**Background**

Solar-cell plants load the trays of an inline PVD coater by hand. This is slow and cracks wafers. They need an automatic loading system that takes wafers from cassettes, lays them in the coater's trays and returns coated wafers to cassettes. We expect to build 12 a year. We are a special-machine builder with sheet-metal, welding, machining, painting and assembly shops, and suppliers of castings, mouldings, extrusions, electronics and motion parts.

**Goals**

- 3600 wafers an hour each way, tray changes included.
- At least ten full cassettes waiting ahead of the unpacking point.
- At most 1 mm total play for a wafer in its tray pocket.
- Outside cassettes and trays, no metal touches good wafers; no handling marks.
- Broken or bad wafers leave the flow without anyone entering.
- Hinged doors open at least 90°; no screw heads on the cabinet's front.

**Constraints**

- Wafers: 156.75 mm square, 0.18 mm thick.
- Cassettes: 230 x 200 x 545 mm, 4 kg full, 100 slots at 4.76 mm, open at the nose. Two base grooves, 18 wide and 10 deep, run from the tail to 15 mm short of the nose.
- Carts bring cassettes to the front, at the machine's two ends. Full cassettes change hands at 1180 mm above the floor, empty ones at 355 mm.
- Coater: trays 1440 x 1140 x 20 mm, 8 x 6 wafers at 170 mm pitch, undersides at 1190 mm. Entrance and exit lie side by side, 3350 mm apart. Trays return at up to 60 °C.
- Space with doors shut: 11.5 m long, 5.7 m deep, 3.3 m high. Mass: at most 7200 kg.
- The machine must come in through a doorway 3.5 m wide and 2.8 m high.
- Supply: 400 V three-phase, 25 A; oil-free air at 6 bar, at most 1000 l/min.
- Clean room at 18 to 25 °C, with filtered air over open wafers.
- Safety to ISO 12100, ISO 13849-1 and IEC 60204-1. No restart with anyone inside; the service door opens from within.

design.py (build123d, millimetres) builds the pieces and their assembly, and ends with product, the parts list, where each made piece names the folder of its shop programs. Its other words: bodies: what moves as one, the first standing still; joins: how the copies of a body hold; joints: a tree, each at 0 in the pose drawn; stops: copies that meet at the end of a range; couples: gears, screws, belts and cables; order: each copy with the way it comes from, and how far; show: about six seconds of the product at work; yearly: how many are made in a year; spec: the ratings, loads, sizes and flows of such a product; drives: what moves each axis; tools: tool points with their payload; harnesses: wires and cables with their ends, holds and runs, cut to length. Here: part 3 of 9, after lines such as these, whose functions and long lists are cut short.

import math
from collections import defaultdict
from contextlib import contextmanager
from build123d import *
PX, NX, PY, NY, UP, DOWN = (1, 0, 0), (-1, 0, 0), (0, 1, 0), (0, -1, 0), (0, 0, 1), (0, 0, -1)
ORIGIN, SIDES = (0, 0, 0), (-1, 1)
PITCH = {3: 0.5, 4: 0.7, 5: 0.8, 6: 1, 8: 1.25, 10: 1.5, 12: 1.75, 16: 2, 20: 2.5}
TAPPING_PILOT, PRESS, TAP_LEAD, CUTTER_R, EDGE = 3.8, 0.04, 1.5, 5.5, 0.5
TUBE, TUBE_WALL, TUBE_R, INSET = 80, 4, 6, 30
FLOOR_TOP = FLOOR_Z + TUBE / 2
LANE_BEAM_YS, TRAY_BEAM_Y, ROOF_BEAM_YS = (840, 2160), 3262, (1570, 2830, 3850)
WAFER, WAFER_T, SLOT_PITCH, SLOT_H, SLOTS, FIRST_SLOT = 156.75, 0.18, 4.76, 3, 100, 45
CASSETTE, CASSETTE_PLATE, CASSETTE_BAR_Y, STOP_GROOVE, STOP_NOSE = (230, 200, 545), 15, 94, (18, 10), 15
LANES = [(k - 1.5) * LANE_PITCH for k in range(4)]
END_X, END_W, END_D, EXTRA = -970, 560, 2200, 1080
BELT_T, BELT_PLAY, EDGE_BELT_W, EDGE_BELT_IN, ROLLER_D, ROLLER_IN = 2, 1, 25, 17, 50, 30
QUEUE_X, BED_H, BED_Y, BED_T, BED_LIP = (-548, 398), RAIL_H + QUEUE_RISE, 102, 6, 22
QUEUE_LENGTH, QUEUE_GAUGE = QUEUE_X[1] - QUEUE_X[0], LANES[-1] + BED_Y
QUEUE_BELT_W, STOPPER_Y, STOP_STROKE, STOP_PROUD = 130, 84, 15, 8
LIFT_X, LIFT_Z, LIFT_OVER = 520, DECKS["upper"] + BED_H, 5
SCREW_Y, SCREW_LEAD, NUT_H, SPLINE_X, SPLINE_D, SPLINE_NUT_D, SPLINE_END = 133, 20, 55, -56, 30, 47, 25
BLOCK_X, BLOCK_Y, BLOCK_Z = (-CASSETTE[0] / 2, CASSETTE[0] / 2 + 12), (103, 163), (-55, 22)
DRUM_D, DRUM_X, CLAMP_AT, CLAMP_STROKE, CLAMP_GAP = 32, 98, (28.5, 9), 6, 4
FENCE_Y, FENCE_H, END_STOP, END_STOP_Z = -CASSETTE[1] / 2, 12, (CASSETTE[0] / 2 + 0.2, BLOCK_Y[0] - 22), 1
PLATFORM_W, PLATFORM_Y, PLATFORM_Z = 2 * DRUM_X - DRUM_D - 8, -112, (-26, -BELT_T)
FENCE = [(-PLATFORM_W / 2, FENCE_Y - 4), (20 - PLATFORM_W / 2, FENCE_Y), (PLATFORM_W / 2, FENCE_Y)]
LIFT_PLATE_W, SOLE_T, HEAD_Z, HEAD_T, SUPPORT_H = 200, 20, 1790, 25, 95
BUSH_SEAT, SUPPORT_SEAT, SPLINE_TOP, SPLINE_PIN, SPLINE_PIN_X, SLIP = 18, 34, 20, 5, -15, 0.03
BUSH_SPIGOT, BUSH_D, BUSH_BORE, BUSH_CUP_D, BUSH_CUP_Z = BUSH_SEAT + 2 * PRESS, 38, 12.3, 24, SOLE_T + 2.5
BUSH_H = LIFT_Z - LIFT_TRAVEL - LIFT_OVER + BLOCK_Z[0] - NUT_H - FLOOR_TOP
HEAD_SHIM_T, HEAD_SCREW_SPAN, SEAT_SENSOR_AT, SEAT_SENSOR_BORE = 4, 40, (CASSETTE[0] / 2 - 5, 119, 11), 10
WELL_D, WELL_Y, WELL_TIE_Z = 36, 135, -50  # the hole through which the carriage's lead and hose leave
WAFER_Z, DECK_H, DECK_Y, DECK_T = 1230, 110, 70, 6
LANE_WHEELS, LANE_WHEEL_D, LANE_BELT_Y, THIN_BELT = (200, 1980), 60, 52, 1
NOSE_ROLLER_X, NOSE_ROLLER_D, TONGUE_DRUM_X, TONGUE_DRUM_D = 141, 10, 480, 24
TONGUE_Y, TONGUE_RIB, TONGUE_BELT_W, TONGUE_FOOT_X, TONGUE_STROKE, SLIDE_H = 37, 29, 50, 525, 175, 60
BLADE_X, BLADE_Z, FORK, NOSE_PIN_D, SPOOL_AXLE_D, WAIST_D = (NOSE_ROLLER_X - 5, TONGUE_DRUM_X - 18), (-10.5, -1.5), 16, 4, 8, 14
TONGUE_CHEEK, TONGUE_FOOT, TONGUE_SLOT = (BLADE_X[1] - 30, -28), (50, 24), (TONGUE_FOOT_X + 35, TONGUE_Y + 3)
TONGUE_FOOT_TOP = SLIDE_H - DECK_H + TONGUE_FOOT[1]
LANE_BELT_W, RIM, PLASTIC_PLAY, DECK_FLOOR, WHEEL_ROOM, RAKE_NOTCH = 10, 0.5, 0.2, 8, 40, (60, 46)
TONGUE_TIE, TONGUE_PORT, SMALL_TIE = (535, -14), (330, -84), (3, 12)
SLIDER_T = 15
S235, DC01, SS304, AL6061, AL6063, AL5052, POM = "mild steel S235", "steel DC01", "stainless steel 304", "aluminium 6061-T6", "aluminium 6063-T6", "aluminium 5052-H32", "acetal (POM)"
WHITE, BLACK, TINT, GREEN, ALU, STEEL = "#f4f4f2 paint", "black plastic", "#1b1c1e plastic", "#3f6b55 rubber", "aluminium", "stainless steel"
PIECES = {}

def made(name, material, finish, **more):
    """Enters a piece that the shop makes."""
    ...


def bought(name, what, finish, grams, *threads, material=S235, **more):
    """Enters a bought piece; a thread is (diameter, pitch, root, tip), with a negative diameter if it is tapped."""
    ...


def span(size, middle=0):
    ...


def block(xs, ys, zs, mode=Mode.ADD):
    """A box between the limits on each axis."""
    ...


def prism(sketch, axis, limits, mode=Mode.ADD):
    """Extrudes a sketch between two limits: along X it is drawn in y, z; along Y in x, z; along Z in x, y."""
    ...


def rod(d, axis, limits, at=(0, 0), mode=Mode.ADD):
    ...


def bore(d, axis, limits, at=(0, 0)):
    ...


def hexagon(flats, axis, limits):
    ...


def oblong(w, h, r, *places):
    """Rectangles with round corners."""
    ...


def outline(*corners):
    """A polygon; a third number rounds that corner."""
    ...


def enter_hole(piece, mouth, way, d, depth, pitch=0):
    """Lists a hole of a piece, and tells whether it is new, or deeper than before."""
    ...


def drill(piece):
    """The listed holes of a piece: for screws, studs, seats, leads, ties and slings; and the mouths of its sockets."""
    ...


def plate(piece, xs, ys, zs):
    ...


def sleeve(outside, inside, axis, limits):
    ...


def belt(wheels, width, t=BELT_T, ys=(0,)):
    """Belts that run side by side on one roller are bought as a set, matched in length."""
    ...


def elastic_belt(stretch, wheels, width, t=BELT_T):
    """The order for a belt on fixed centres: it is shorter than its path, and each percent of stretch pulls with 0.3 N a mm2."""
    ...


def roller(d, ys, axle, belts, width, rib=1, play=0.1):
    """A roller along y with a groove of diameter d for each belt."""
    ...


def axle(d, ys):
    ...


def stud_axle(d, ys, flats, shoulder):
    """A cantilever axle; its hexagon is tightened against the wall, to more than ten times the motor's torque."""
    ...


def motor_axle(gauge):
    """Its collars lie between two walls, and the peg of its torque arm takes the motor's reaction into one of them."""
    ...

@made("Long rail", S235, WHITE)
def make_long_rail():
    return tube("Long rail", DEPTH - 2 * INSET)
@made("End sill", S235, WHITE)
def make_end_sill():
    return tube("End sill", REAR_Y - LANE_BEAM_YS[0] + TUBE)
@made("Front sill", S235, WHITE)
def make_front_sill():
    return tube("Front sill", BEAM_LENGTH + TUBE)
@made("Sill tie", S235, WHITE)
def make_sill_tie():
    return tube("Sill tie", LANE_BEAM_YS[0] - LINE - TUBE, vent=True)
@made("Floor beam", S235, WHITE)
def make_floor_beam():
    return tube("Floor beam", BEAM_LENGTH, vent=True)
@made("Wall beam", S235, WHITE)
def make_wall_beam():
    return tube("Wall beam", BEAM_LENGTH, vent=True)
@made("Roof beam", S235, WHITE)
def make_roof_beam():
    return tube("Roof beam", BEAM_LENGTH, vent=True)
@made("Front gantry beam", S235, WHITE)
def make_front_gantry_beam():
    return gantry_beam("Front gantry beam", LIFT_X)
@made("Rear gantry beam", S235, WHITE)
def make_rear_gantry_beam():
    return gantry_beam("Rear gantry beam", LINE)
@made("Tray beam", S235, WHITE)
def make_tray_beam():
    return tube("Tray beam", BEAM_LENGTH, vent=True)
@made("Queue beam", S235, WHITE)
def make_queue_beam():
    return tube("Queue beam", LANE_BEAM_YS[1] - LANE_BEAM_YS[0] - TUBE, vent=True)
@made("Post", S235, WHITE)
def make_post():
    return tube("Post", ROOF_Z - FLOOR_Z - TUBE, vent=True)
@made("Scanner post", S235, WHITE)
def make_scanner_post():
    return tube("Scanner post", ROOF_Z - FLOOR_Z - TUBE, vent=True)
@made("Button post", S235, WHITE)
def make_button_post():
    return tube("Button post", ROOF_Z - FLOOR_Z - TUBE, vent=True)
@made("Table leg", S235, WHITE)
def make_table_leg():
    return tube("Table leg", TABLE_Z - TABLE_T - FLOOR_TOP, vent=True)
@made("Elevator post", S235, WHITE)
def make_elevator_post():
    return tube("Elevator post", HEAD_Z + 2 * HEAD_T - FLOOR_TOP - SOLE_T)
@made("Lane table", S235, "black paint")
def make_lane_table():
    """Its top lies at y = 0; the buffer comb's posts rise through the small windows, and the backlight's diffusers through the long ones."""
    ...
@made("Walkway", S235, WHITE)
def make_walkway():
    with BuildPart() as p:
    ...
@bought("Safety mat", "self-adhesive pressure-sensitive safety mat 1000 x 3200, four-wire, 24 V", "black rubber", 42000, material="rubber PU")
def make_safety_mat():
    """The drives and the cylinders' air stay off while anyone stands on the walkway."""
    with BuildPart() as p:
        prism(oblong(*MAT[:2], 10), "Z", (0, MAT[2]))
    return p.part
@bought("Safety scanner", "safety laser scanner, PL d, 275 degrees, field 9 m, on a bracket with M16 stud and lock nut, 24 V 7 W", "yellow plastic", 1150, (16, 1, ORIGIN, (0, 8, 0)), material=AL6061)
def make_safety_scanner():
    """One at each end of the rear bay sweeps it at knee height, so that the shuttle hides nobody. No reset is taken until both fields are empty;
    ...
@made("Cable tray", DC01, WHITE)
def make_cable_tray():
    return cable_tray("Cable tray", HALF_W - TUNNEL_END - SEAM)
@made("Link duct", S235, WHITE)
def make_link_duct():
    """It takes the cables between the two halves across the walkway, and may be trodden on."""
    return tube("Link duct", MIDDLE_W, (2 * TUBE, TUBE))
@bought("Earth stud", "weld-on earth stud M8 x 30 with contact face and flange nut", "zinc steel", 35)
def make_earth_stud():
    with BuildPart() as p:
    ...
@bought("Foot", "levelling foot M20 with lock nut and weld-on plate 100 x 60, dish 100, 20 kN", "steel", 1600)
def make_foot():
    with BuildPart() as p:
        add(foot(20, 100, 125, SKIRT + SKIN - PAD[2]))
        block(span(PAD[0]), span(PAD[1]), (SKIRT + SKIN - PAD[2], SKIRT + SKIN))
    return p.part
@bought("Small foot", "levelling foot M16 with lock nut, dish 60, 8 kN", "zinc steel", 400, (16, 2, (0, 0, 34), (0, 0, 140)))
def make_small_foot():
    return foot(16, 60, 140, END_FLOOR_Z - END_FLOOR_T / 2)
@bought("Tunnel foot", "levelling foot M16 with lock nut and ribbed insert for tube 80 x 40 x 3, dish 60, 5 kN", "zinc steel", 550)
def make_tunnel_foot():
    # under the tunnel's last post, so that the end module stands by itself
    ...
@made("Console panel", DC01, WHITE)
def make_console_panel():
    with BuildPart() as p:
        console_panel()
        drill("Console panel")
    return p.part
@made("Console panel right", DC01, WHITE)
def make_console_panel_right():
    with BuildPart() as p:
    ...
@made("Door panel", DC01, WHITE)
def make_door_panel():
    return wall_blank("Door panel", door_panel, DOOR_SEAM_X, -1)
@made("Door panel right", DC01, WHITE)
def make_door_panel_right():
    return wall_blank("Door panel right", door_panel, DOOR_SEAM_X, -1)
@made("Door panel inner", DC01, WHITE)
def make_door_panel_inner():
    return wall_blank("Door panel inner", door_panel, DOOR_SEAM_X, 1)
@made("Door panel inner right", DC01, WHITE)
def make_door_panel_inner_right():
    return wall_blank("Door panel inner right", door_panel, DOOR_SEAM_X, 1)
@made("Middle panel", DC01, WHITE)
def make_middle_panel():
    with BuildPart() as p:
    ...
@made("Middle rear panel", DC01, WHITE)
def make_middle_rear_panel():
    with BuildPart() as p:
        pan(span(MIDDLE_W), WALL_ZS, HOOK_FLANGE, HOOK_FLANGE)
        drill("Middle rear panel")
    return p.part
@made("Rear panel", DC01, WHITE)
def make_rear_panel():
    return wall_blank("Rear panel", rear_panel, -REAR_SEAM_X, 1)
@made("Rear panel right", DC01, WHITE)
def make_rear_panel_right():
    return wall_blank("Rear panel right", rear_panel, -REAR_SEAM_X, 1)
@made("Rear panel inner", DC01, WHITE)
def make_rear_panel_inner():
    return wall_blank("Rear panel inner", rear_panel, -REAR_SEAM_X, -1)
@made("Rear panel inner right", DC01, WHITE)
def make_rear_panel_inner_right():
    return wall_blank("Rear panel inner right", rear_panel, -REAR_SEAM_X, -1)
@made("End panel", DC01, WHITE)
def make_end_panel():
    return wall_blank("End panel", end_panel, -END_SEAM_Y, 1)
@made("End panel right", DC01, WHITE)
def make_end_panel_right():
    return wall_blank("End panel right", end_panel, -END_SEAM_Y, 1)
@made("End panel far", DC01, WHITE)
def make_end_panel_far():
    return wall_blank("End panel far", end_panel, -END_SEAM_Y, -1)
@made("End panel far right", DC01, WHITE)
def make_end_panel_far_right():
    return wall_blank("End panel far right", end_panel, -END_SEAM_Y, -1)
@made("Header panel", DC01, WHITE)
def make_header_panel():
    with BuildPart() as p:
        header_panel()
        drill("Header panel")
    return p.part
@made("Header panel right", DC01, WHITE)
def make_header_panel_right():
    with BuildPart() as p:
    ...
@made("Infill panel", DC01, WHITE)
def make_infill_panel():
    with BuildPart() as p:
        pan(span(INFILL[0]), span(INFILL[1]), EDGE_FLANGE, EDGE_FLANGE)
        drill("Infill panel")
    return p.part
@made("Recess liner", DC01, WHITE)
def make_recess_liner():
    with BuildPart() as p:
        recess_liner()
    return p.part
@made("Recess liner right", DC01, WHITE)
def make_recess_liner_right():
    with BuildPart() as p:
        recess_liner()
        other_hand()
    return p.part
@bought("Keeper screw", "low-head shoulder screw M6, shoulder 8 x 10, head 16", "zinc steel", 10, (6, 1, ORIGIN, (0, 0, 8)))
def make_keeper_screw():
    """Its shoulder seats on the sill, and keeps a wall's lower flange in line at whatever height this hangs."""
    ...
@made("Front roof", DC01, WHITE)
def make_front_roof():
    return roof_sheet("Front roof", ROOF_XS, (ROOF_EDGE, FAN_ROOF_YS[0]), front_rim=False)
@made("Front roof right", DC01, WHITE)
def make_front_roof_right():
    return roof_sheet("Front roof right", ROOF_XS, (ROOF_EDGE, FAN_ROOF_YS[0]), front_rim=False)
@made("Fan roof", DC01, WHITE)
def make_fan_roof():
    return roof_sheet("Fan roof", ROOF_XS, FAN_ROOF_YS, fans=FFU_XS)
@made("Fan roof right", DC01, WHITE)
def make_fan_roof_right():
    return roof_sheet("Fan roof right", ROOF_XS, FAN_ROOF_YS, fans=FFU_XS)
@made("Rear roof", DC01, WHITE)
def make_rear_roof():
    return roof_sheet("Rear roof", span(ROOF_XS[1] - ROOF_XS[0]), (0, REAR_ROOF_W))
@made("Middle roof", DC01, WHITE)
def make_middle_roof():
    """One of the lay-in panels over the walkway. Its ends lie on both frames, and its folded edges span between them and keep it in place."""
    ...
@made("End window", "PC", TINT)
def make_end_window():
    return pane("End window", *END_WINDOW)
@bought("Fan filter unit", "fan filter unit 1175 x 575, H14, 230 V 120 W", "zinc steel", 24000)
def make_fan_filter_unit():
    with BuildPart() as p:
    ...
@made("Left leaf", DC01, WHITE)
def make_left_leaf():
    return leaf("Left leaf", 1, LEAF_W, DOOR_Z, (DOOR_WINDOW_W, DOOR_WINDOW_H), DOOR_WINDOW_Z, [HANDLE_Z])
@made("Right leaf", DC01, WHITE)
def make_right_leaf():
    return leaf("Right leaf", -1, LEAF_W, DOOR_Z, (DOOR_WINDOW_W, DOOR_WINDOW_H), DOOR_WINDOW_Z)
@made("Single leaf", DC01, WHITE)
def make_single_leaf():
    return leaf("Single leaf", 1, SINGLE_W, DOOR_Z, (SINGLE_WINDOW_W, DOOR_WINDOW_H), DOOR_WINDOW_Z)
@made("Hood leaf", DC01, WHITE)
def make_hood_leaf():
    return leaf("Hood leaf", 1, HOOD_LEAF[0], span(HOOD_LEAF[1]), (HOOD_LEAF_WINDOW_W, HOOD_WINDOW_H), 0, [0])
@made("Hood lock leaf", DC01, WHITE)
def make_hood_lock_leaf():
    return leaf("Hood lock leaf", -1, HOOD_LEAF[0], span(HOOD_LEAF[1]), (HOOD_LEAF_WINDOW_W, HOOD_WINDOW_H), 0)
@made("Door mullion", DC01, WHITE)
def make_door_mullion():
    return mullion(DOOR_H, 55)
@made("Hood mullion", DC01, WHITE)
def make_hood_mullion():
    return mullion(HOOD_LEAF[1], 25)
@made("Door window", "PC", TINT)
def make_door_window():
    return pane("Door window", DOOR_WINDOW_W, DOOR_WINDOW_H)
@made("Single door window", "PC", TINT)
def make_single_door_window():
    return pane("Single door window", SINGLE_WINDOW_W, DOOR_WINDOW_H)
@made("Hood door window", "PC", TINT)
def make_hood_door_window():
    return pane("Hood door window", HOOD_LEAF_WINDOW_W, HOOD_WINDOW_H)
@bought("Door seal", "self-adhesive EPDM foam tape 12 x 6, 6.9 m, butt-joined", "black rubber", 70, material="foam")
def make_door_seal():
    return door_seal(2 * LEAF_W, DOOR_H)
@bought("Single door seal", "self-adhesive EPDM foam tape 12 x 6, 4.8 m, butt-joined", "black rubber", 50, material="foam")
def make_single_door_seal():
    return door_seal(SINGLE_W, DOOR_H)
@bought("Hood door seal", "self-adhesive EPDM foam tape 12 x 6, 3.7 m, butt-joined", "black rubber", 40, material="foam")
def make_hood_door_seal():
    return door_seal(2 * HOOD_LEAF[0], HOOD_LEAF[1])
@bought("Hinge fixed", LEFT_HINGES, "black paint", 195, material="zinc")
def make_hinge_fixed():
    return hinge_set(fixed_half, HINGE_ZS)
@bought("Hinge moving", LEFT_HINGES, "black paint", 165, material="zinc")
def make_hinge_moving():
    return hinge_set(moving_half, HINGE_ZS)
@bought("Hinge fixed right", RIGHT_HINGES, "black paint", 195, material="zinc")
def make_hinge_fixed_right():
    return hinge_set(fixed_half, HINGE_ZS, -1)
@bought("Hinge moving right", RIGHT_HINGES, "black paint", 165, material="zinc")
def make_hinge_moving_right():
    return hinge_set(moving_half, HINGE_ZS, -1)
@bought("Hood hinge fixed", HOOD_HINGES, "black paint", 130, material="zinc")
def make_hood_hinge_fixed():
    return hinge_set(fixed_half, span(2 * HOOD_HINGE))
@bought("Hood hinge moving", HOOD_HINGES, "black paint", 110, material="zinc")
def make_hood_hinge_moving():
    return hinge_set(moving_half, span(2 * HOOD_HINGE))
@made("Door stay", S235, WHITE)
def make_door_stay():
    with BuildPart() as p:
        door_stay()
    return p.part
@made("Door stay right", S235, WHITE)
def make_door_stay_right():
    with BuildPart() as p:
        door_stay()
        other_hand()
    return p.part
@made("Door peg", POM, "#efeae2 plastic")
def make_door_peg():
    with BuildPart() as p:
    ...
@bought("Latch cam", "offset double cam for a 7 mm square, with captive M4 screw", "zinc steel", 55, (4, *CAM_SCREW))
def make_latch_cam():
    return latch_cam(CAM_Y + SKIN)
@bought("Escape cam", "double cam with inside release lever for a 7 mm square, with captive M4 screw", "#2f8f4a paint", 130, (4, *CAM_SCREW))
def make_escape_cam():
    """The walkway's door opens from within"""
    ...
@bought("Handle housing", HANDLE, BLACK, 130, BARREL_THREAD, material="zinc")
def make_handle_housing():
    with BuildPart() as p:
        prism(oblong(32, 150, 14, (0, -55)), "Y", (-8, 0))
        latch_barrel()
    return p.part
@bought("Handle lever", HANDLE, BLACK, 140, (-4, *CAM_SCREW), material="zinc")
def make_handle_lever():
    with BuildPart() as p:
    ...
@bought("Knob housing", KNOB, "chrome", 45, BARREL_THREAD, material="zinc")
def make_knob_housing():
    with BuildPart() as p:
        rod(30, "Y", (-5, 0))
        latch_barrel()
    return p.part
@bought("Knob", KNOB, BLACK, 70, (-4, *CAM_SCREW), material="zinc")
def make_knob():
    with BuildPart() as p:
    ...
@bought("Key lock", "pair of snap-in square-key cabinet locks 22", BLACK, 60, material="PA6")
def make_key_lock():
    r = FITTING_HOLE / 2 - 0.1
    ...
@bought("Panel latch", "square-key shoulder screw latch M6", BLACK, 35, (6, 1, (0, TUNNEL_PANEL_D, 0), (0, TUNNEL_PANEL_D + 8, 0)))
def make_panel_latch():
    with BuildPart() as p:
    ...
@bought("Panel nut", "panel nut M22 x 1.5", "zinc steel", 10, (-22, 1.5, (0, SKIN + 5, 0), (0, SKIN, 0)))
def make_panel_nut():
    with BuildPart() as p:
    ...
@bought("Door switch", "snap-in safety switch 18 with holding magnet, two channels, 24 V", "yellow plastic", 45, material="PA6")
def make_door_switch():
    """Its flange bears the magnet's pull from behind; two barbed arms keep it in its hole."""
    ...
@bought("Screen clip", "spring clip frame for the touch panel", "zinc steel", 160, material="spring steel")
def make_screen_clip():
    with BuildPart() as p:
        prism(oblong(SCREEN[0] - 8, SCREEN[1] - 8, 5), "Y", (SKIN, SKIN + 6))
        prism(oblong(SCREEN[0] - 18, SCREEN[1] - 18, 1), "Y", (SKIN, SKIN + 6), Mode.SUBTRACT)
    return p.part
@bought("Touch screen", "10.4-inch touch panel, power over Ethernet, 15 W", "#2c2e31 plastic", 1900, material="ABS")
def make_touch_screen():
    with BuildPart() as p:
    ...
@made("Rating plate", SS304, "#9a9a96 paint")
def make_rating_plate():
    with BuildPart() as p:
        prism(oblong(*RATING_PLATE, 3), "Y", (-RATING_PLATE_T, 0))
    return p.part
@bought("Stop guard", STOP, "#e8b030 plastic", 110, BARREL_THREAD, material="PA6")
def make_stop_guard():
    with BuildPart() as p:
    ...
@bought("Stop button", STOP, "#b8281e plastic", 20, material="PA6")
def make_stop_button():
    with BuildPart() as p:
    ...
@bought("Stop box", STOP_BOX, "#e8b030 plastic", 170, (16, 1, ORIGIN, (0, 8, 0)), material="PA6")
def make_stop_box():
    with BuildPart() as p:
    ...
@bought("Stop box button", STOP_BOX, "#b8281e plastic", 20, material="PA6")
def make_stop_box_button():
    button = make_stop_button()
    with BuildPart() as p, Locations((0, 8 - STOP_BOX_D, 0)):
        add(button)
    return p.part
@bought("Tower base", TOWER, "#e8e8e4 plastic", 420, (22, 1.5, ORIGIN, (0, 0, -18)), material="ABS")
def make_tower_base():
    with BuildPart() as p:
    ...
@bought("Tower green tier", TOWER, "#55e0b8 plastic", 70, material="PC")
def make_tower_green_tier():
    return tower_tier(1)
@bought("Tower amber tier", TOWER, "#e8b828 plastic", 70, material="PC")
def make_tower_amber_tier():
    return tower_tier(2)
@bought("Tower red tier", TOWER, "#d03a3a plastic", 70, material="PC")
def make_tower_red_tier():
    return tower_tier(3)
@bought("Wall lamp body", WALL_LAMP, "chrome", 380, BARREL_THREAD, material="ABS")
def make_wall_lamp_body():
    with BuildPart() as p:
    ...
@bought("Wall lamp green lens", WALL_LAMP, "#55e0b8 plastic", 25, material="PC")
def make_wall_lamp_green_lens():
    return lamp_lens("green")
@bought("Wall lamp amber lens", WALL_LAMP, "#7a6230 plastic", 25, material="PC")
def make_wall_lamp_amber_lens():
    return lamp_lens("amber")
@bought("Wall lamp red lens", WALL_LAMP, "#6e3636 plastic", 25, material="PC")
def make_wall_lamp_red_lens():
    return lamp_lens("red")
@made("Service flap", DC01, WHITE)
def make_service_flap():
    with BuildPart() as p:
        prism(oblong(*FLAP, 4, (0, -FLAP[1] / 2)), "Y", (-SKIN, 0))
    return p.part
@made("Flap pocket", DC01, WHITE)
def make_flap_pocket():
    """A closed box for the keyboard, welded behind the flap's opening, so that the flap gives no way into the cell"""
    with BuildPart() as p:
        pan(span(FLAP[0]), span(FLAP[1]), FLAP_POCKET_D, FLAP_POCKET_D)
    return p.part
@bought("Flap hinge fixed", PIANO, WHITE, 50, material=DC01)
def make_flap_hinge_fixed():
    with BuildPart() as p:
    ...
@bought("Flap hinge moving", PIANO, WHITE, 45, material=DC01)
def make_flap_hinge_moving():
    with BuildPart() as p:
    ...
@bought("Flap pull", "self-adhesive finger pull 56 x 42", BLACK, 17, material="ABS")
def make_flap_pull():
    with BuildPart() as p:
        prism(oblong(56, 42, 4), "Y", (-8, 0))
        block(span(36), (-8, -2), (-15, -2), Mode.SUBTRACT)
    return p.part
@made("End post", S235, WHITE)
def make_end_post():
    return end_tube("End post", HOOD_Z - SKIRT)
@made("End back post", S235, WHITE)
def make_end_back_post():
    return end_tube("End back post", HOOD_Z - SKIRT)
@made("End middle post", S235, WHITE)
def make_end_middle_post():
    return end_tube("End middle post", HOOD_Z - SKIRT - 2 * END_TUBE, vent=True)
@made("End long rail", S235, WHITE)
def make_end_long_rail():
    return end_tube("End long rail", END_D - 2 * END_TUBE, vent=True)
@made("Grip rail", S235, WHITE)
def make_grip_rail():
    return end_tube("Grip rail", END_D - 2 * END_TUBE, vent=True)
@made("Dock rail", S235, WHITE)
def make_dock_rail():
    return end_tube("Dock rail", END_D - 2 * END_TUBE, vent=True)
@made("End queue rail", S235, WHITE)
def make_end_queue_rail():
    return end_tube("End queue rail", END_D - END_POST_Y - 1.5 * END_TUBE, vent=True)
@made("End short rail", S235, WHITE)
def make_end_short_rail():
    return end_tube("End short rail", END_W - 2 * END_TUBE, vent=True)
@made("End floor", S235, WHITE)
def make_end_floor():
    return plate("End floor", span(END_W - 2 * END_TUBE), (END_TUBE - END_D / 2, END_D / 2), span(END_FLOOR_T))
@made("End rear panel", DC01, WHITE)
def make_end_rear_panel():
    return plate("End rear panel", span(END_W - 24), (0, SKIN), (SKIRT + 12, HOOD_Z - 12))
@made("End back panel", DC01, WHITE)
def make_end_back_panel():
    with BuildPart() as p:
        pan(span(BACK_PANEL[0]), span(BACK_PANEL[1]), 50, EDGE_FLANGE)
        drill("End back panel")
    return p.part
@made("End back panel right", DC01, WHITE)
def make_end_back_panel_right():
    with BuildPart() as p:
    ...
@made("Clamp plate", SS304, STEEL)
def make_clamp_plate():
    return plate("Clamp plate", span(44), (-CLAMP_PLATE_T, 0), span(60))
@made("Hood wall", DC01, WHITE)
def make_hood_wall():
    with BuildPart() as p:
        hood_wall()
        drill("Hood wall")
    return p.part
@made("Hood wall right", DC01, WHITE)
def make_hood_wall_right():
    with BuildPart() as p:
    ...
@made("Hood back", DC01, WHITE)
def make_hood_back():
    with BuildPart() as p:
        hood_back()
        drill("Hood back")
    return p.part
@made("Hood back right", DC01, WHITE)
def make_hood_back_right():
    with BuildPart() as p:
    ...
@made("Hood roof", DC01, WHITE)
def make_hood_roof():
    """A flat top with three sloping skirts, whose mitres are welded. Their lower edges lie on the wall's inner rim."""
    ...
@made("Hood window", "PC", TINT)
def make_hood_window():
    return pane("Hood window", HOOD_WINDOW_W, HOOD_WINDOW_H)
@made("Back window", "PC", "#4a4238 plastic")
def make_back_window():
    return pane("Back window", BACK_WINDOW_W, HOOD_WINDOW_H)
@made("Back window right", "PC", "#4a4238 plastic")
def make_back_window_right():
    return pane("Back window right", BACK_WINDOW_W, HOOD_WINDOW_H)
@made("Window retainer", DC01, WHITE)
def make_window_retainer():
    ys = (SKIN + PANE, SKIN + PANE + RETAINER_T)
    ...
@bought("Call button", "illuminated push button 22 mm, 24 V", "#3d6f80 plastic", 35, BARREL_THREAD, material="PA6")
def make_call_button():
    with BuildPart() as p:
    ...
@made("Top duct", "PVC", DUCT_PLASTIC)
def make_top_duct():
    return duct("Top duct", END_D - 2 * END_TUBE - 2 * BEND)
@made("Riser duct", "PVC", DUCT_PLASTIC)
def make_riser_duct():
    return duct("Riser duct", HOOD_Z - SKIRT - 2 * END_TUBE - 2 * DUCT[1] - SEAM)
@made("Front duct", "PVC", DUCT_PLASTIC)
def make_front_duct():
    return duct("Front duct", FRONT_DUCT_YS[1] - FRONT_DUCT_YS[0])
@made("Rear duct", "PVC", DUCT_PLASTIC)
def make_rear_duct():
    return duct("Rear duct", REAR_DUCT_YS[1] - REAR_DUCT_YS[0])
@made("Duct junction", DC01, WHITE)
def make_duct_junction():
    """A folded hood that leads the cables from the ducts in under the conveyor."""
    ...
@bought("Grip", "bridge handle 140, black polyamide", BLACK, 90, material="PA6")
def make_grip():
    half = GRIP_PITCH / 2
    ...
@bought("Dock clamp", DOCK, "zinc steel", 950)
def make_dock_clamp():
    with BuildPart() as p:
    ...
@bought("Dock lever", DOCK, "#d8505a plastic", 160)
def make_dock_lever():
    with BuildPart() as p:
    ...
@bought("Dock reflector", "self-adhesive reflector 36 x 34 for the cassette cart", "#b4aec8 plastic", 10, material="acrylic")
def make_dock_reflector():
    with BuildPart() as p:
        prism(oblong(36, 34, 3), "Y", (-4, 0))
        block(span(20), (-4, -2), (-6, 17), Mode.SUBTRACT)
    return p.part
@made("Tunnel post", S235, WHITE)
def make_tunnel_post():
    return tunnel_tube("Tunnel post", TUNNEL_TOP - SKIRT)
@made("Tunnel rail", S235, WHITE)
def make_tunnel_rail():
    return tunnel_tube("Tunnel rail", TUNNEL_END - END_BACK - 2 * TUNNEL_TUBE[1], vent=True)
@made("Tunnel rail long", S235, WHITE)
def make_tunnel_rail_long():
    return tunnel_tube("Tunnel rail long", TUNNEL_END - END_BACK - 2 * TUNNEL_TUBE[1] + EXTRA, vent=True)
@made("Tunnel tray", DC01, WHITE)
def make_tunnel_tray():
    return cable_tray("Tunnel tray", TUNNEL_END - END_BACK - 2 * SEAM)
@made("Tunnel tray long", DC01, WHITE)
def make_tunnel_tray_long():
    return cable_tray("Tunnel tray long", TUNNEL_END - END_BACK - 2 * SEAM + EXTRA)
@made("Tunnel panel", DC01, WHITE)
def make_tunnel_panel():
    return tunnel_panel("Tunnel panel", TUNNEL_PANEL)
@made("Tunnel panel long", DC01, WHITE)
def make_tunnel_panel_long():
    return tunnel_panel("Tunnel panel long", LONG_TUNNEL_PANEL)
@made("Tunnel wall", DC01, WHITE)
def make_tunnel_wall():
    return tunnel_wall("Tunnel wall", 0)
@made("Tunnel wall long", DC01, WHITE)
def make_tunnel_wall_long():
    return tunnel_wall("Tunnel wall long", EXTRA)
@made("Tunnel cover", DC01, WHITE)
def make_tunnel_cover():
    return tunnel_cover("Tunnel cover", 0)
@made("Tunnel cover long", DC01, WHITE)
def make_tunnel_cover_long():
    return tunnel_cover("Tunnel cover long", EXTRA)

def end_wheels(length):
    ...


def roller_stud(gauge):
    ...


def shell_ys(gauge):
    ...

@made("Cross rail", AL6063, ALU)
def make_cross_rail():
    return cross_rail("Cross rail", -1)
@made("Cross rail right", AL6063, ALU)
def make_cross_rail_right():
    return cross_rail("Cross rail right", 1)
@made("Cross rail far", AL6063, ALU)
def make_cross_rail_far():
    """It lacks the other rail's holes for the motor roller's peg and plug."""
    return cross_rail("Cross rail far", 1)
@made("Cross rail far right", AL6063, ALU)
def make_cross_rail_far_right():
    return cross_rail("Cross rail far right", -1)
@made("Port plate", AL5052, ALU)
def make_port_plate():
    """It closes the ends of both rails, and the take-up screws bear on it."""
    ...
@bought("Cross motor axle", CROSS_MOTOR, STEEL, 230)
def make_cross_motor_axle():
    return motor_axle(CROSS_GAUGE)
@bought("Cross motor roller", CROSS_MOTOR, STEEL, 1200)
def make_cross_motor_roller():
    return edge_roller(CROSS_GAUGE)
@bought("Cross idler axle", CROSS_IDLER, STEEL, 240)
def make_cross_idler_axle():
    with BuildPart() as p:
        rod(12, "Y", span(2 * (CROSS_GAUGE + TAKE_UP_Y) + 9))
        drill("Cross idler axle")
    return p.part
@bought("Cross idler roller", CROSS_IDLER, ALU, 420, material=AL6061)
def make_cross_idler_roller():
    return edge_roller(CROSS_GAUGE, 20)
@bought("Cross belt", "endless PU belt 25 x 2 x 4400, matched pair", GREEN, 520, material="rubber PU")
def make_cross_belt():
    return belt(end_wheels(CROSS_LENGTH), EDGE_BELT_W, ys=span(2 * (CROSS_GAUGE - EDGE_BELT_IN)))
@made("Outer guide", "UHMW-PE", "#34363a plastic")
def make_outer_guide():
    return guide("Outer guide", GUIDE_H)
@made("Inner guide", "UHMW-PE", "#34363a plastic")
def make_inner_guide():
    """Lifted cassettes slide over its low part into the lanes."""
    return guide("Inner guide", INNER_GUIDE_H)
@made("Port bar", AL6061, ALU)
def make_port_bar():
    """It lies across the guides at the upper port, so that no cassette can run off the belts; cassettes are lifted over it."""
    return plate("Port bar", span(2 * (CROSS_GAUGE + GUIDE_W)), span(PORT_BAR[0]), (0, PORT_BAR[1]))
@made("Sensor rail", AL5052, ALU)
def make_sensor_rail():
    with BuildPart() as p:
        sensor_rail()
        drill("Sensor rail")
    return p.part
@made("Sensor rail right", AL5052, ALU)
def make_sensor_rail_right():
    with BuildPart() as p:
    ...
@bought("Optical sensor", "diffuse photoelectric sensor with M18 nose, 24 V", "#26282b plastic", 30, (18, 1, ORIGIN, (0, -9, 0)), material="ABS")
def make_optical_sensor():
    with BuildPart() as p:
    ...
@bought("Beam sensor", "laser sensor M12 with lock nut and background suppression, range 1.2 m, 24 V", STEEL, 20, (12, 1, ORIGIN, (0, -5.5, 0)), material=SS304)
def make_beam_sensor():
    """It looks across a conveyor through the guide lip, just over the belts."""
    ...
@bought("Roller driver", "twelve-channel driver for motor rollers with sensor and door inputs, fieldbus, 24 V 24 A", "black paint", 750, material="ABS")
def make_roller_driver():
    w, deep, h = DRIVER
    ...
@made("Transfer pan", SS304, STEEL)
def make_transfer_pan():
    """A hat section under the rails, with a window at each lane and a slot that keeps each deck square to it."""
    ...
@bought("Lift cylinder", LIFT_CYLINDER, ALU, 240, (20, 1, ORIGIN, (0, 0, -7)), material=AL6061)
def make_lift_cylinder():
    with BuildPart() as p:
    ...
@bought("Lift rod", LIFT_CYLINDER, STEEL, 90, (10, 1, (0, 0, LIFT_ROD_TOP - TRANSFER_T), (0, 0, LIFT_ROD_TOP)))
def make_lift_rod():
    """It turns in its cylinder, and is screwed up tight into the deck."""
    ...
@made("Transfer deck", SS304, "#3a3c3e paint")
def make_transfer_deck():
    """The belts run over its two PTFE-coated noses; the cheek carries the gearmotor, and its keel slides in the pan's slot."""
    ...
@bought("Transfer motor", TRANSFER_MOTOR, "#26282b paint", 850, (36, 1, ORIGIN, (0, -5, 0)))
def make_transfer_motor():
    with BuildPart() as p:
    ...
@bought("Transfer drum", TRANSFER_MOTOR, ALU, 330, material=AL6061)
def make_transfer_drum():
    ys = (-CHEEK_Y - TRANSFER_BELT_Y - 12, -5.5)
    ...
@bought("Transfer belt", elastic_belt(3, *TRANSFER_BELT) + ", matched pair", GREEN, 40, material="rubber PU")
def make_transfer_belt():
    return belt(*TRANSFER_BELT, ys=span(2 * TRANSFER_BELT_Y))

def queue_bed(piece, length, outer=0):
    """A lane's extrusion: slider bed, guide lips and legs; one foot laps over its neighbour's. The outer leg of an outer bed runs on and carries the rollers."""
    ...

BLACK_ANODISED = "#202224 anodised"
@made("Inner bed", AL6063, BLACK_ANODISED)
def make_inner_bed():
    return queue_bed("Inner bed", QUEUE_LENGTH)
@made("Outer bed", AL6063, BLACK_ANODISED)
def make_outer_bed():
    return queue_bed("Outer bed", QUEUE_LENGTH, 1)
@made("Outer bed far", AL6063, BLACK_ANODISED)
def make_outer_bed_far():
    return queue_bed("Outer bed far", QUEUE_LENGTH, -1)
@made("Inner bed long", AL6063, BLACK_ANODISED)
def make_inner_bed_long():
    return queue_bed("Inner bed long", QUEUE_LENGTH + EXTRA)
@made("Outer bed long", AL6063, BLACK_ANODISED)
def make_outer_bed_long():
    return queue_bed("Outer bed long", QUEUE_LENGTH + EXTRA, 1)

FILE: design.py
@made("Outer bed far long", AL6063, BLACK_ANODISED)
def make_outer_bed_far_long():
    return queue_bed("Outer bed far long", QUEUE_LENGTH + EXTRA, -1)


QUEUE_MOTOR, QUEUE_IDLER = "motor roller 50 x 1038 with torque arm, geared to 25 rpm, 24 V 70 W", "idler roller 50 x 1038 with sealed bearings"


@bought("Queue motor axle", QUEUE_MOTOR, STEEL, 940)
def make_queue_motor_axle():
    return motor_axle(QUEUE_GAUGE)


@bought("Queue motor roller", QUEUE_MOTOR, STEEL, 3000)
def make_queue_motor_roller():
    return roller(ROLLER_D, shell_ys(QUEUE_GAUGE), 12, LANES, QUEUE_BELT_W)


@bought("Queue idler axle", QUEUE_IDLER, STEEL, 940, roller_stud(QUEUE_GAUGE))
def make_queue_idler_axle():
    return axle(12, span(2 * QUEUE_GAUGE + 16))


@bought("Queue idler roller", QUEUE_IDLER, STEEL, 2000)
def make_queue_idler_roller():
    return roller(ROLLER_D, shell_ys(QUEUE_GAUGE), 12, LANES, QUEUE_BELT_W)


QUEUE_BELT = (end_wheels(QUEUE_LENGTH), QUEUE_BELT_W)


@bought("Queue belt", elastic_belt(2, *QUEUE_BELT) + ", matched set of four", "#22302a rubber", 2360, material="rubber PU")
def make_queue_belt():
    return belt(*QUEUE_BELT, ys=LANES)


LONG_QUEUE_BELT = (end_wheels(QUEUE_LENGTH + EXTRA), QUEUE_BELT_W)


@bought("Queue belt long", elastic_belt(2, *LONG_QUEUE_BELT) + ", matched set of four", "#22302a rubber", 5040, material="rubber PU")
def make_queue_belt_long():
    return belt(*LONG_QUEUE_BELT, ys=LANES)


STOPPER = "stopper cylinder, bore 16, stroke 15, spring extended"


@bought("Stopper cylinder", STOPPER, ALU, 130, (22, 1.5, ORIGIN, (0, 0, BED_T)), material=AL6061)
def make_stopper_cylinder():
    with BuildPart() as p:
        rod(30, "Z", (-58, 0))
        rod(22, "Z", (0, BED_T))
        bore(12.1, "Z", (-20 - STOP_STROKE, BED_T))
        drill("Stopper cylinder")
    return p.part


@bought("Stopper pin", STOPPER, STEEL, 35)
def make_stopper_pin():
    with BuildPart() as p:
        rod(12, "Z", (-20, BED_T + BELT_T + STOP_PROUD))
    return p.part


# ---------------------------------------------------------------- pieces: elevators

def elevator_plate(piece, ys, thick, *seats):
    """Seats (x, diameter) for the splines and screws of four elevators."""
    for y in LANES:
        for x, d in seats:
            enter_hole(piece, (x, y + SCREW_Y, thick), DOWN, d, thick)
    return plate(piece, span(LIFT_PLATE_W), ys, (0, thick))


@made("Sole plate", S235, WHITE)
def make_sole_plate():
    """Two eye bolts lift it."""
    for y in (LANES[0], LANES[-1]):
        enter_hole("Sole plate", (0, y, SOLE_T), DOWN, 12, SOLE_T, PITCH[12])
    return elevator_plate("Sole plate", span(LANE_BEAM_YS[1] - LANE_BEAM_YS[0] + TUBE), SOLE_T, (0, BUSH_SEAT), (SPLINE_X, SPLINE_END))


@made("Head plate", AL6061, ALU)
def make_head_plate():
    y0, y1 = span(LANE_BEAM_YS[1] - LANE_BEAM_YS[0] - TUBE)
    return elevator_plate("Head plate", (y0 + HEAD_SHIM_T, y1), HEAD_T, (0, SUPPORT_SEAT), (SPLINE_X, SPLINE_TOP), (SPLINE_X + SPLINE_PIN_X, SPLINE_PIN))


@bought("Head shim", "stainless shim pack 64 x 25, made up to the gap from 1 to 7 in steps of 0.1", STEEL, 46, material=SS304)
def make_head_shim():
    """It takes up what the welded posts stand off their size."""
    return plate("Head shim", span(64), (0, HEAD_SHIM_T), (0, HEAD_T))


SPLINE = "ball spline 30 x 1633 with stepped ends, a dowel and one nut"


def spline(zs, play=0, mode=Mode.ADD):
    rod(SPLINE_D + play, "Z", zs, mode=mode)
    block(span(SPLINE_D + 5 + play), span(7 + play), zs, mode)


@bought("Spline shaft", SPLINE, "chrome", 10500, material="hardened shaft steel")
def make_spline_shaft():
    """Its plain upper length is thicker, and ends the carriage's rise. Both ends slip into their plates by hand, and the dowel keeps it from turning."""
    shoulder, top = LIFT_Z + BLOCK_Z[1] + LIFT_OVER - FLOOR_TOP, HEAD_Z - FLOOR_TOP
    with BuildPart() as p:
        rod(SPLINE_END - SLIP, "Z", (0, SOLE_T))
        spline((SOLE_T, shoulder))
        rod(SPLINE_D + 8, "Z", (shoulder, top))
        rod(SPLINE_TOP - SLIP, "Z", (top, top + HEAD_T))
        ends = p.edges().filter_by(GeomType.CIRCLE).sort_by(Axis.Z)
        chamfer([ends[0], ends[-1]], 1)
        rod(SPLINE_PIN - SLIP, "Z", (top, top + 10), (SPLINE_PIN_X, 0))
    return p.part


@bought("Spline nut", SPLINE, STEEL, 560, material="bearing steel 100Cr6")
def make_spline_nut():
    with BuildPart() as p:
        rod(SPLINE_NUT_D + PRESS, "Z", (-80, 0))
        spline((-80, 0), 0.04, Mode.SUBTRACT)
    return p.part


BALL_SCREW, SUPPORT = "ball screw 20 x 20 x 1690 with nose-threaded nut", "motor bracket 60 with paired angular bearings 7002 and self-locking nut"
SERVO = "servo motor 60, 400 W, 1.27 N m, with brake, and disc coupling 32 with slit clamp hubs and their M4 screws, D-bore 12"


@bought("Ball screw", BALL_SCREW, STEEL, 3800, (15, 1, (0, 0, 25), (0, 0, 40)), material="bearing steel 100Cr6")
def make_ball_screw():
    """z = 0 is the top of the head plate."""
    foot_z = FLOOR_TOP - HEAD_Z - HEAD_T
    with BuildPart() as p:
        rod(12, "Z", (foot_z + 2, 61))
        rod(15, "Z", (0, 40))
        rod(20, "Z", (foot_z + SOLE_T + 3, 0))
        block((5, 6), span(12), (43, 61), Mode.SUBTRACT)
    return p.part


@bought("Ball nut", BALL_SCREW, STEEL, 350, (35, 1.5, ORIGIN, (0, 0, 19)), material="bearing steel 100Cr6")
def make_ball_nut():
    with BuildPart() as p:
        rod(42, "Z", (-NUT_H, 0))
        rod(35, "Z", (0, 19))
        bore(20.1, "Z", (-NUT_H, 19))
    return p.part


@made("Screw bush", POM, BLACK)
def make_screw_bush():
    """It steadies the screw's lower end, and is the buffer under the nut."""
    with BuildPart() as p:
        rod(BUSH_SPIGOT, "Z", (0, SOLE_T))
        chamfer(p.edges().sort_by(Axis.Z)[0], EDGE)
        rod(BUSH_D, "Z", (SOLE_T, BUSH_H))
        bore(BUSH_BORE, "Z", (0, BUSH_H))
        bore(BUSH_CUP_D, "Z", (BUSH_CUP_Z, BUSH_H))
    return p.part


@bought("Support housing", SUPPORT, "blackened steel", 900)
def make_support_housing():
    with BuildPart() as p:
        prism(oblong(62, 62, 3), "Z", (0, SUPPORT_H))
        rod(SUPPORT_SEAT - 0.05, "Z", (-6, 0))
        bore(24.1, "Z", (-6, 26))
        bore(40, "Z", (26, SUPPORT_H))
        bore(50.05, "Z", (SUPPORT_H - 4, SUPPORT_H))
        prism(oblong(28, 44, 6, (0, 62)), "X", span(62), Mode.SUBTRACT)
        drill("Support housing")
    return p.part


@bought("Support inner ring", SUPPORT, STEEL, 70, (-15, 1, (0, 0, 38), (0, 0, 26)), material="bearing steel 100Cr6")
def make_support_inner_ring():
    with BuildPart() as p:
        rod(24, "Z", (0, 27))
        rod(30, "Z", (26.05, 38))
        bore(15, "Z", (0, 38))
    return p.part


COUPLING_D, COUPLING_H, COUPLING_Z, HUB_SLIT, HUB_SCREW_X, HUB_SCREW_PITCH = 32, 40, 43, 1.5, -11, 26


def coupling():
    r, middle = COUPLING_D / 2, COUPLING_H / 2
    with BuildPart() as p:
        rod(COUPLING_D, "Z", (0, COUPLING_H))
        add(sleeve(COUPLING_D + 2, 24, "Z", span(6, middle)), mode=Mode.SUBTRACT)
        for d, zs, z in zip((12, 14), ((0, middle), (middle, COUPLING_H)), span(HUB_SCREW_PITCH, middle)):
            bore(d, "Z", zs)
            block((d / 2 - 1, 8), span(14), zs)
            block((-r, 0), span(HUB_SLIT), span(middle, z), Mode.SUBTRACT)
            rod(4, "Y", span(HUB_SLIT), (HUB_SCREW_X, z))
            bore(7.5, "Y", (8, r), (HUB_SCREW_X, z))
            with BuildSketch(Plane.XZ.offset(-8)), Locations((HUB_SCREW_X, z)):
                RegularPolygon(1.5, 6, major_radius=False)
            extrude(amount=2.5, mode=Mode.SUBTRACT)
    return p.part


@bought("Servo case", SERVO, "black paint", 1800)
def make_servo_case():
    with BuildPart() as p:
        prism(oblong(60, 60, 3), "Z", (0, 150))
        prism(oblong(24, 24, 5, *((a * 30, b * 30) for a in SIDES for b in SIDES)), "Z", (8, 150), Mode.SUBTRACT)
        rod(50, "Z", (-3, 0))
        block((30, 60), span(24), (110, 140))
        bore(14.1, "Z", (-3, 60))
        drill("Servo case")
    return p.part


@bought("Servo shaft", SERVO, STEEL, 175)
def make_servo_shaft():
    hubs = coupling()
    with BuildPart() as p:
        rod(14, "Z", (-30, 60))
        with Locations((0, 0, COUPLING_Z - SUPPORT_H)):
            add(hubs)
    return p.part


DRUM_Z = -BELT_T - DRUM_D / 2


@made("Carriage", AL6061, ALU)
def make_carriage():
    """A guide block beside the lane, with the cassette's deck, fence and end stop. z = 0 is the top of the belts."""
    (x0, x1), (d0, d1), y = BLOCK_X, span(PLATFORM_W), BLOCK_Y[0]
    enter_hole("Carriage", (SPLINE_X, SCREW_Y, BLOCK_Z[0]), UP, SPLINE_NUT_D, BLOCK_Z[1] - BLOCK_Z[0])
    enter_hole("Carriage", (0, SCREW_Y, BLOCK_Z[1]), DOWN, 24, BLOCK_Z[1] - BLOCK_Z[0])
    enter_hole("Carriage", (DRUM_X, WELL_Y, BLOCK_Z[1]), DOWN, WELL_D, BLOCK_Z[1] - BLOCK_Z[0])
    enter_hole("Carriage", (DRUM_X, BLOCK_Y[1], DRUM_Z), NY, 16, BLOCK_Y[1] - WELL_Y)  # lets the motor's plug in
    for x in span(SMALL_TIE[1], DRUM_X):
        enter_hole("Carriage", (x, BLOCK_Y[1], WELL_TIE_Z), NY, SMALL_TIE[0], BLOCK_Y[1] - WELL_Y)
    with BuildPart() as p:
        block(BLOCK_X, BLOCK_Y, BLOCK_Z)
        prism(outline((x0, y + 1), (x0, y), (d0, y, CUTTER_R), (d0, PLATFORM_Y), (d1, PLATFORM_Y), (d1, y, CUTTER_R), (x1, y), (x1, y + 1)), "Z", PLATFORM_Z)
        prism(outline((d0, PLATFORM_Y), (d1, PLATFORM_Y), *reversed(FENCE)), "Z", (-BELT_T, FENCE_H))
        prism(outline((d1, y + 1), (d1, y), (END_STOP[0], y, CUTTER_R), END_STOP, (x1, END_STOP[1]), (x1, y + 1)), "Z", (END_STOP_Z, BLOCK_Z[1]))
        with Locations(Plane(SEAT_SENSOR_AT, z_dir=NY)):  # the sensor's collar seats in the drill's point
            Cone(SEAT_SENSOR_BORE / 2, 0, 0.3 * SEAT_SENSOR_BORE, align=(Align.CENTER, Align.CENTER, Align.MIN), mode=Mode.SUBTRACT)
        drill("Carriage")
    return p.part


DRUM_MOTOR, DRUM_IDLER = "cantilever drum motor 32 x 170, 24 V 15 W", "cantilever idler 32 x 170 with sealed bearings"
PLATFORM_BELT_W = 140
DRUM_YS, DRUM_SHOULDER = (-PLATFORM_BELT_W / 2 - 4, BLOCK_Y[0] - 7), (BLOCK_Y[0] - 6, BLOCK_Y[0])
DRUM_STUD_END, DRUM_SOCKET_Y = WELL_Y - WELL_D / 2, WELL_Y - 8
DRUM_STUD = (12, 1.25, (0, BLOCK_Y[0], 0), (0, DRUM_STUD_END, 0))


@bought("Platform motor axle", DRUM_MOTOR, STEEL, 170, DRUM_STUD)
def make_platform_motor_axle():
    return stud_axle(12, (DRUM_YS[0], DRUM_SOCKET_Y), 19, DRUM_SHOULDER)


@bought("Platform motor roller", DRUM_MOTOR, STEEL, 430)
def make_platform_motor_roller():
    return roller(DRUM_D, DRUM_YS, 12, [0], PLATFORM_BELT_W)


@bought("Platform idler axle", DRUM_IDLER, STEEL, 170, DRUM_STUD)
def make_platform_idler_axle():
    return stud_axle(12, (DRUM_YS[0], DRUM_STUD_END), 19, DRUM_SHOULDER)


@bought("Platform idler roller", DRUM_IDLER, STEEL, 200)
def make_platform_idler_roller():
    return roller(DRUM_D, DRUM_YS, 12, [0], PLATFORM_BELT_W)


PLATFORM_BELT = ([(side * DRUM_X, DRUM_Z, DRUM_D / 2) for side in SIDES], PLATFORM_BELT_W)


@bought("Platform belt", elastic_belt(1, *PLATFORM_BELT), GREEN, 165, material="rubber PU")
def make_platform_belt():
    return belt(*PLATFORM_BELT)


CLAMP = "cartridge cylinder M16, bore 10, stroke 6, spring return, push-in port for 4 mm hose"


@bought("Clamp cylinder", CLAMP, "brass", 50, (16, 1.5, ORIGIN, (0, -58, 0)), material="brass C360")
def make_clamp_cylinder():
    with BuildPart() as p:
        rod(16, "Y", (-58, 0))
        with BuildSketch(Plane.XZ):
            RegularPolygon(9.5, 6, major_radius=False)
        extrude(amount=-3)
        bore(8.1, "Y", (-58, -30))
        bore(8.1, "Y", (-30, -4))
        drill("Clamp cylinder")
    return p.part


@bought("Clamp plunger", CLAMP, STEEL, 12)
def make_clamp_plunger():
    return axle(8, (CASSETTE[1] / 2 + CLAMP_GAP - BLOCK_Y[1], -30))


@bought("Seat sensor", "diffuse photoelectric sensor M5, range 15, with lead, 24 V", STEEL, 3, (5, 0.5, (0, -1.2, 0), (0, -15.5, 0)), material=SS304)
def make_seat_sensor():
    """It sees the cassette's base once the nose is within 5 of the end stop, and the tail 5 clear of the queue's belt. A loaded elevator moves only then."""
    with BuildPart() as p:
        rod(5, "Y", (-15.5, 0))
        rod(6, "Y", (-1.2, 0))
        hexagon(5, "Y", (0, 3))
    return p.part


def toothed(tip, root, back, zs, slots):
    """The outline of a bar with a wafer slot at each height."""
    teeth = [corner for z in slots for corner in ((tip, z - SLOT_H / 2), (root, z - SLOT_H / 2), (root, z + SLOT_H / 2), (tip, z + SLOT_H / 2))]
    return outline((back, zs[1]), (back, zs[0]), (tip, zs[0]), *teeth, (tip, zs[1]))


@bought("Cassette", "solar wafer cassette, 100 slots at 4.76, with stop grooves in its base", "#d9d6cc plastic", 2600, material="PVDF", prop=True)
def make_cassette():
    """Two end plates, four toothed bars and two back rods; it is open toward +x.
    A queue's stop dips under its nose and rises again in the groove behind, so that it stands ready for the next cassette."""
    (w, d, h), shelf = CASSETTE, WAFER + 2
    with BuildPart() as p:
        for side in SIDES:
            bar = toothed(side * 74, side * shelf / 2, side * CASSETTE_BAR_Y, (0, h), [FIRST_SLOT + SLOT_H / 2 + k * SLOT_PITCH for k in range(SLOTS)])
            for x in span(96):
                prism(bar, "X", span(16, x))
            rod(14, "Z", (0, h), (-shelf / 2 - 7, side * 50))
        for z in (0, h - CASSETTE_PLATE):
            prism(oblong(w, d, 10), "Z", (z, z + CASSETTE_PLATE))
        bore(24, "Z", (h - CASSETTE_PLATE, h))
        for y in span(2 * STOPPER_Y):
            block((-w / 2, w / 2 - STOP_NOSE), span(STOP_GROOVE[0], y), (0, STOP_GROOVE[1]), Mode.SUBTRACT)
    return p.part


# ---------------------------------------------------------------- pieces: tongues and wafer lanes

NOSE_Z, TONGUE_DRUM_Z, LANE_WHEEL_Z = (-THIN_BELT - d / 2 for d in (NOSE_ROLLER_D, TONGUE_DRUM_D, LANE_WHEEL_D))


def axis_body(size, ends=40):
    """The profile of a linear axis along x, standing on z = 0, with its end blocks."""
    length, w, h, _ = size
    block(span(length), span(w), (0, h))
    block(span(length - 2 * ends), span(w / 2), (h - 6, h), Mode.SUBTRACT)


def axis_lugs(size, xs):
    for x in xs:
        block(span(40, x), span(size[1] + 40), (0, 10))


def axis_slider(piece, size, t=SLIDER_T):
    _, w, h, length = size
    with BuildPart() as p:
        block(span(length), span(w), (h + 0.5, h + t))
        block(span(length), span(w / 2 - 0.1), (h - 5.95, h + 1))
        drill(piece)
    return p.part


TONGUE_SLIDE, TONGUE_AXIS = "guided rodless air cylinder, bore 20, stroke 175, with end switch", (TONGUE_STROKE + 90, 44, SLIDE_H - SLIDER_T - DECK_FLOOR, 50)


@bought("Tongue slide", TONGUE_SLIDE, ALU, 900, material=AL6061)
def make_tongue_slide():
    with BuildPart() as p:
        axis_body(TONGUE_AXIS, 20)
        drill("Tongue slide")
    return p.part


@bought("Tongue slider", TONGUE_SLIDE, ALU, 180, material=AL6061)
def make_tongue_slider():
    return axis_slider("Tongue slider", TONGUE_AXIS)


@made("Tongue", AL6061, ALU)
def make_tongue():
    """A thin blade between the belts' strands, forked for the nose roller, with a cheek for the drum and a foot."""
    (x0, x1), ys = span(TONGUE_FOOT[0], TONGUE_FOOT_X), span(2 * TONGUE_Y)
    enter_hole("Tongue", (NOSE_ROLLER_X, -TONGUE_Y, NOSE_Z), PY, NOSE_PIN_D, 2 * TONGUE_Y)
    for z in span(SMALL_TIE[1], TONGUE_TIE[1]):
        enter_hole("Tongue", (TONGUE_TIE[0], TONGUE_Y, z), NY, SMALL_TIE[0], TONGUE_Y - TONGUE_RIB)
    with BuildPart() as p:
        block((BLADE_X[0], TONGUE_DRUM_X), ys, BLADE_Z)
        block((TONGUE_CHEEK[0], x1), (TONGUE_RIB, TONGUE_Y), (TONGUE_CHEEK[1], BLADE_Z[1]))
        block((TONGUE_DRUM_X, x0), ys, (TONGUE_CHEEK[1], TONGUE_FOOT_TOP))
        block((x0, x1), ys, (SLIDE_H - DECK_H, TONGUE_FOOT_TOP))
        prism(oblong(x0 - BLADE_X[1], 4 * TONGUE_RIB, CUTTER_R, ((x0 + BLADE_X[1]) / 2, -TONGUE_RIB)), "Z", (-DECK_H, 0), Mode.SUBTRACT)
        prism(oblong(2 * FORK, 2 * TONGUE_RIB, CUTTER_R, (BLADE_X[0], 0)), "Z", BLADE_Z, Mode.SUBTRACT)
        drill("Tongue")
    return p.part


@made("Nose roller", POM, "white plastic")
def make_nose_roller():
    return roller(NOSE_ROLLER_D, span(2 * TONGUE_RIB - 0.6), NOSE_PIN_D, [0], TONGUE_BELT_W, RIM, PLASTIC_PLAY)

PIECES["Nose pin"] = {"bought": "ISO2338 4x70"}


def make_nose_pin():
    with BuildPart() as p:
        rod(4, "Z", (0, 70))
    return p.part


TONGUE_MOTOR = "cantilever drum motor 24 x 53 with encoder, 24 V 5 W"


@bought("Tongue motor axle", TONGUE_MOTOR, STEEL, 25, (8, 1, (0, TONGUE_RIB, 0), (0, TONGUE_Y, 0)))
def make_tongue_motor_axle():
    return stud_axle(8, (2.5 - TONGUE_RIB, TONGUE_Y), 13, (TONGUE_RIB - 2.2, TONGUE_RIB))


@bought("Tongue motor roller", TONGUE_MOTOR, STEEL, 90)
def make_tongue_motor_roller():
    return roller(TONGUE_DRUM_D, span(2 * TONGUE_RIB - 5), 8, [0], TONGUE_BELT_W, 0.5)


TONGUE_BELT = ([(NOSE_ROLLER_X, NOSE_Z, NOSE_ROLLER_D / 2), (TONGUE_DRUM_X, TONGUE_DRUM_Z, TONGUE_DRUM_D / 2)], TONGUE_BELT_W, THIN_BELT)


@bought("Tongue belt", elastic_belt(1, *TONGUE_BELT), "#e6dfc4 rubber", 44, material="rubber PU")
def make_tongue_belt():
    return belt(*TONGUE_BELT)
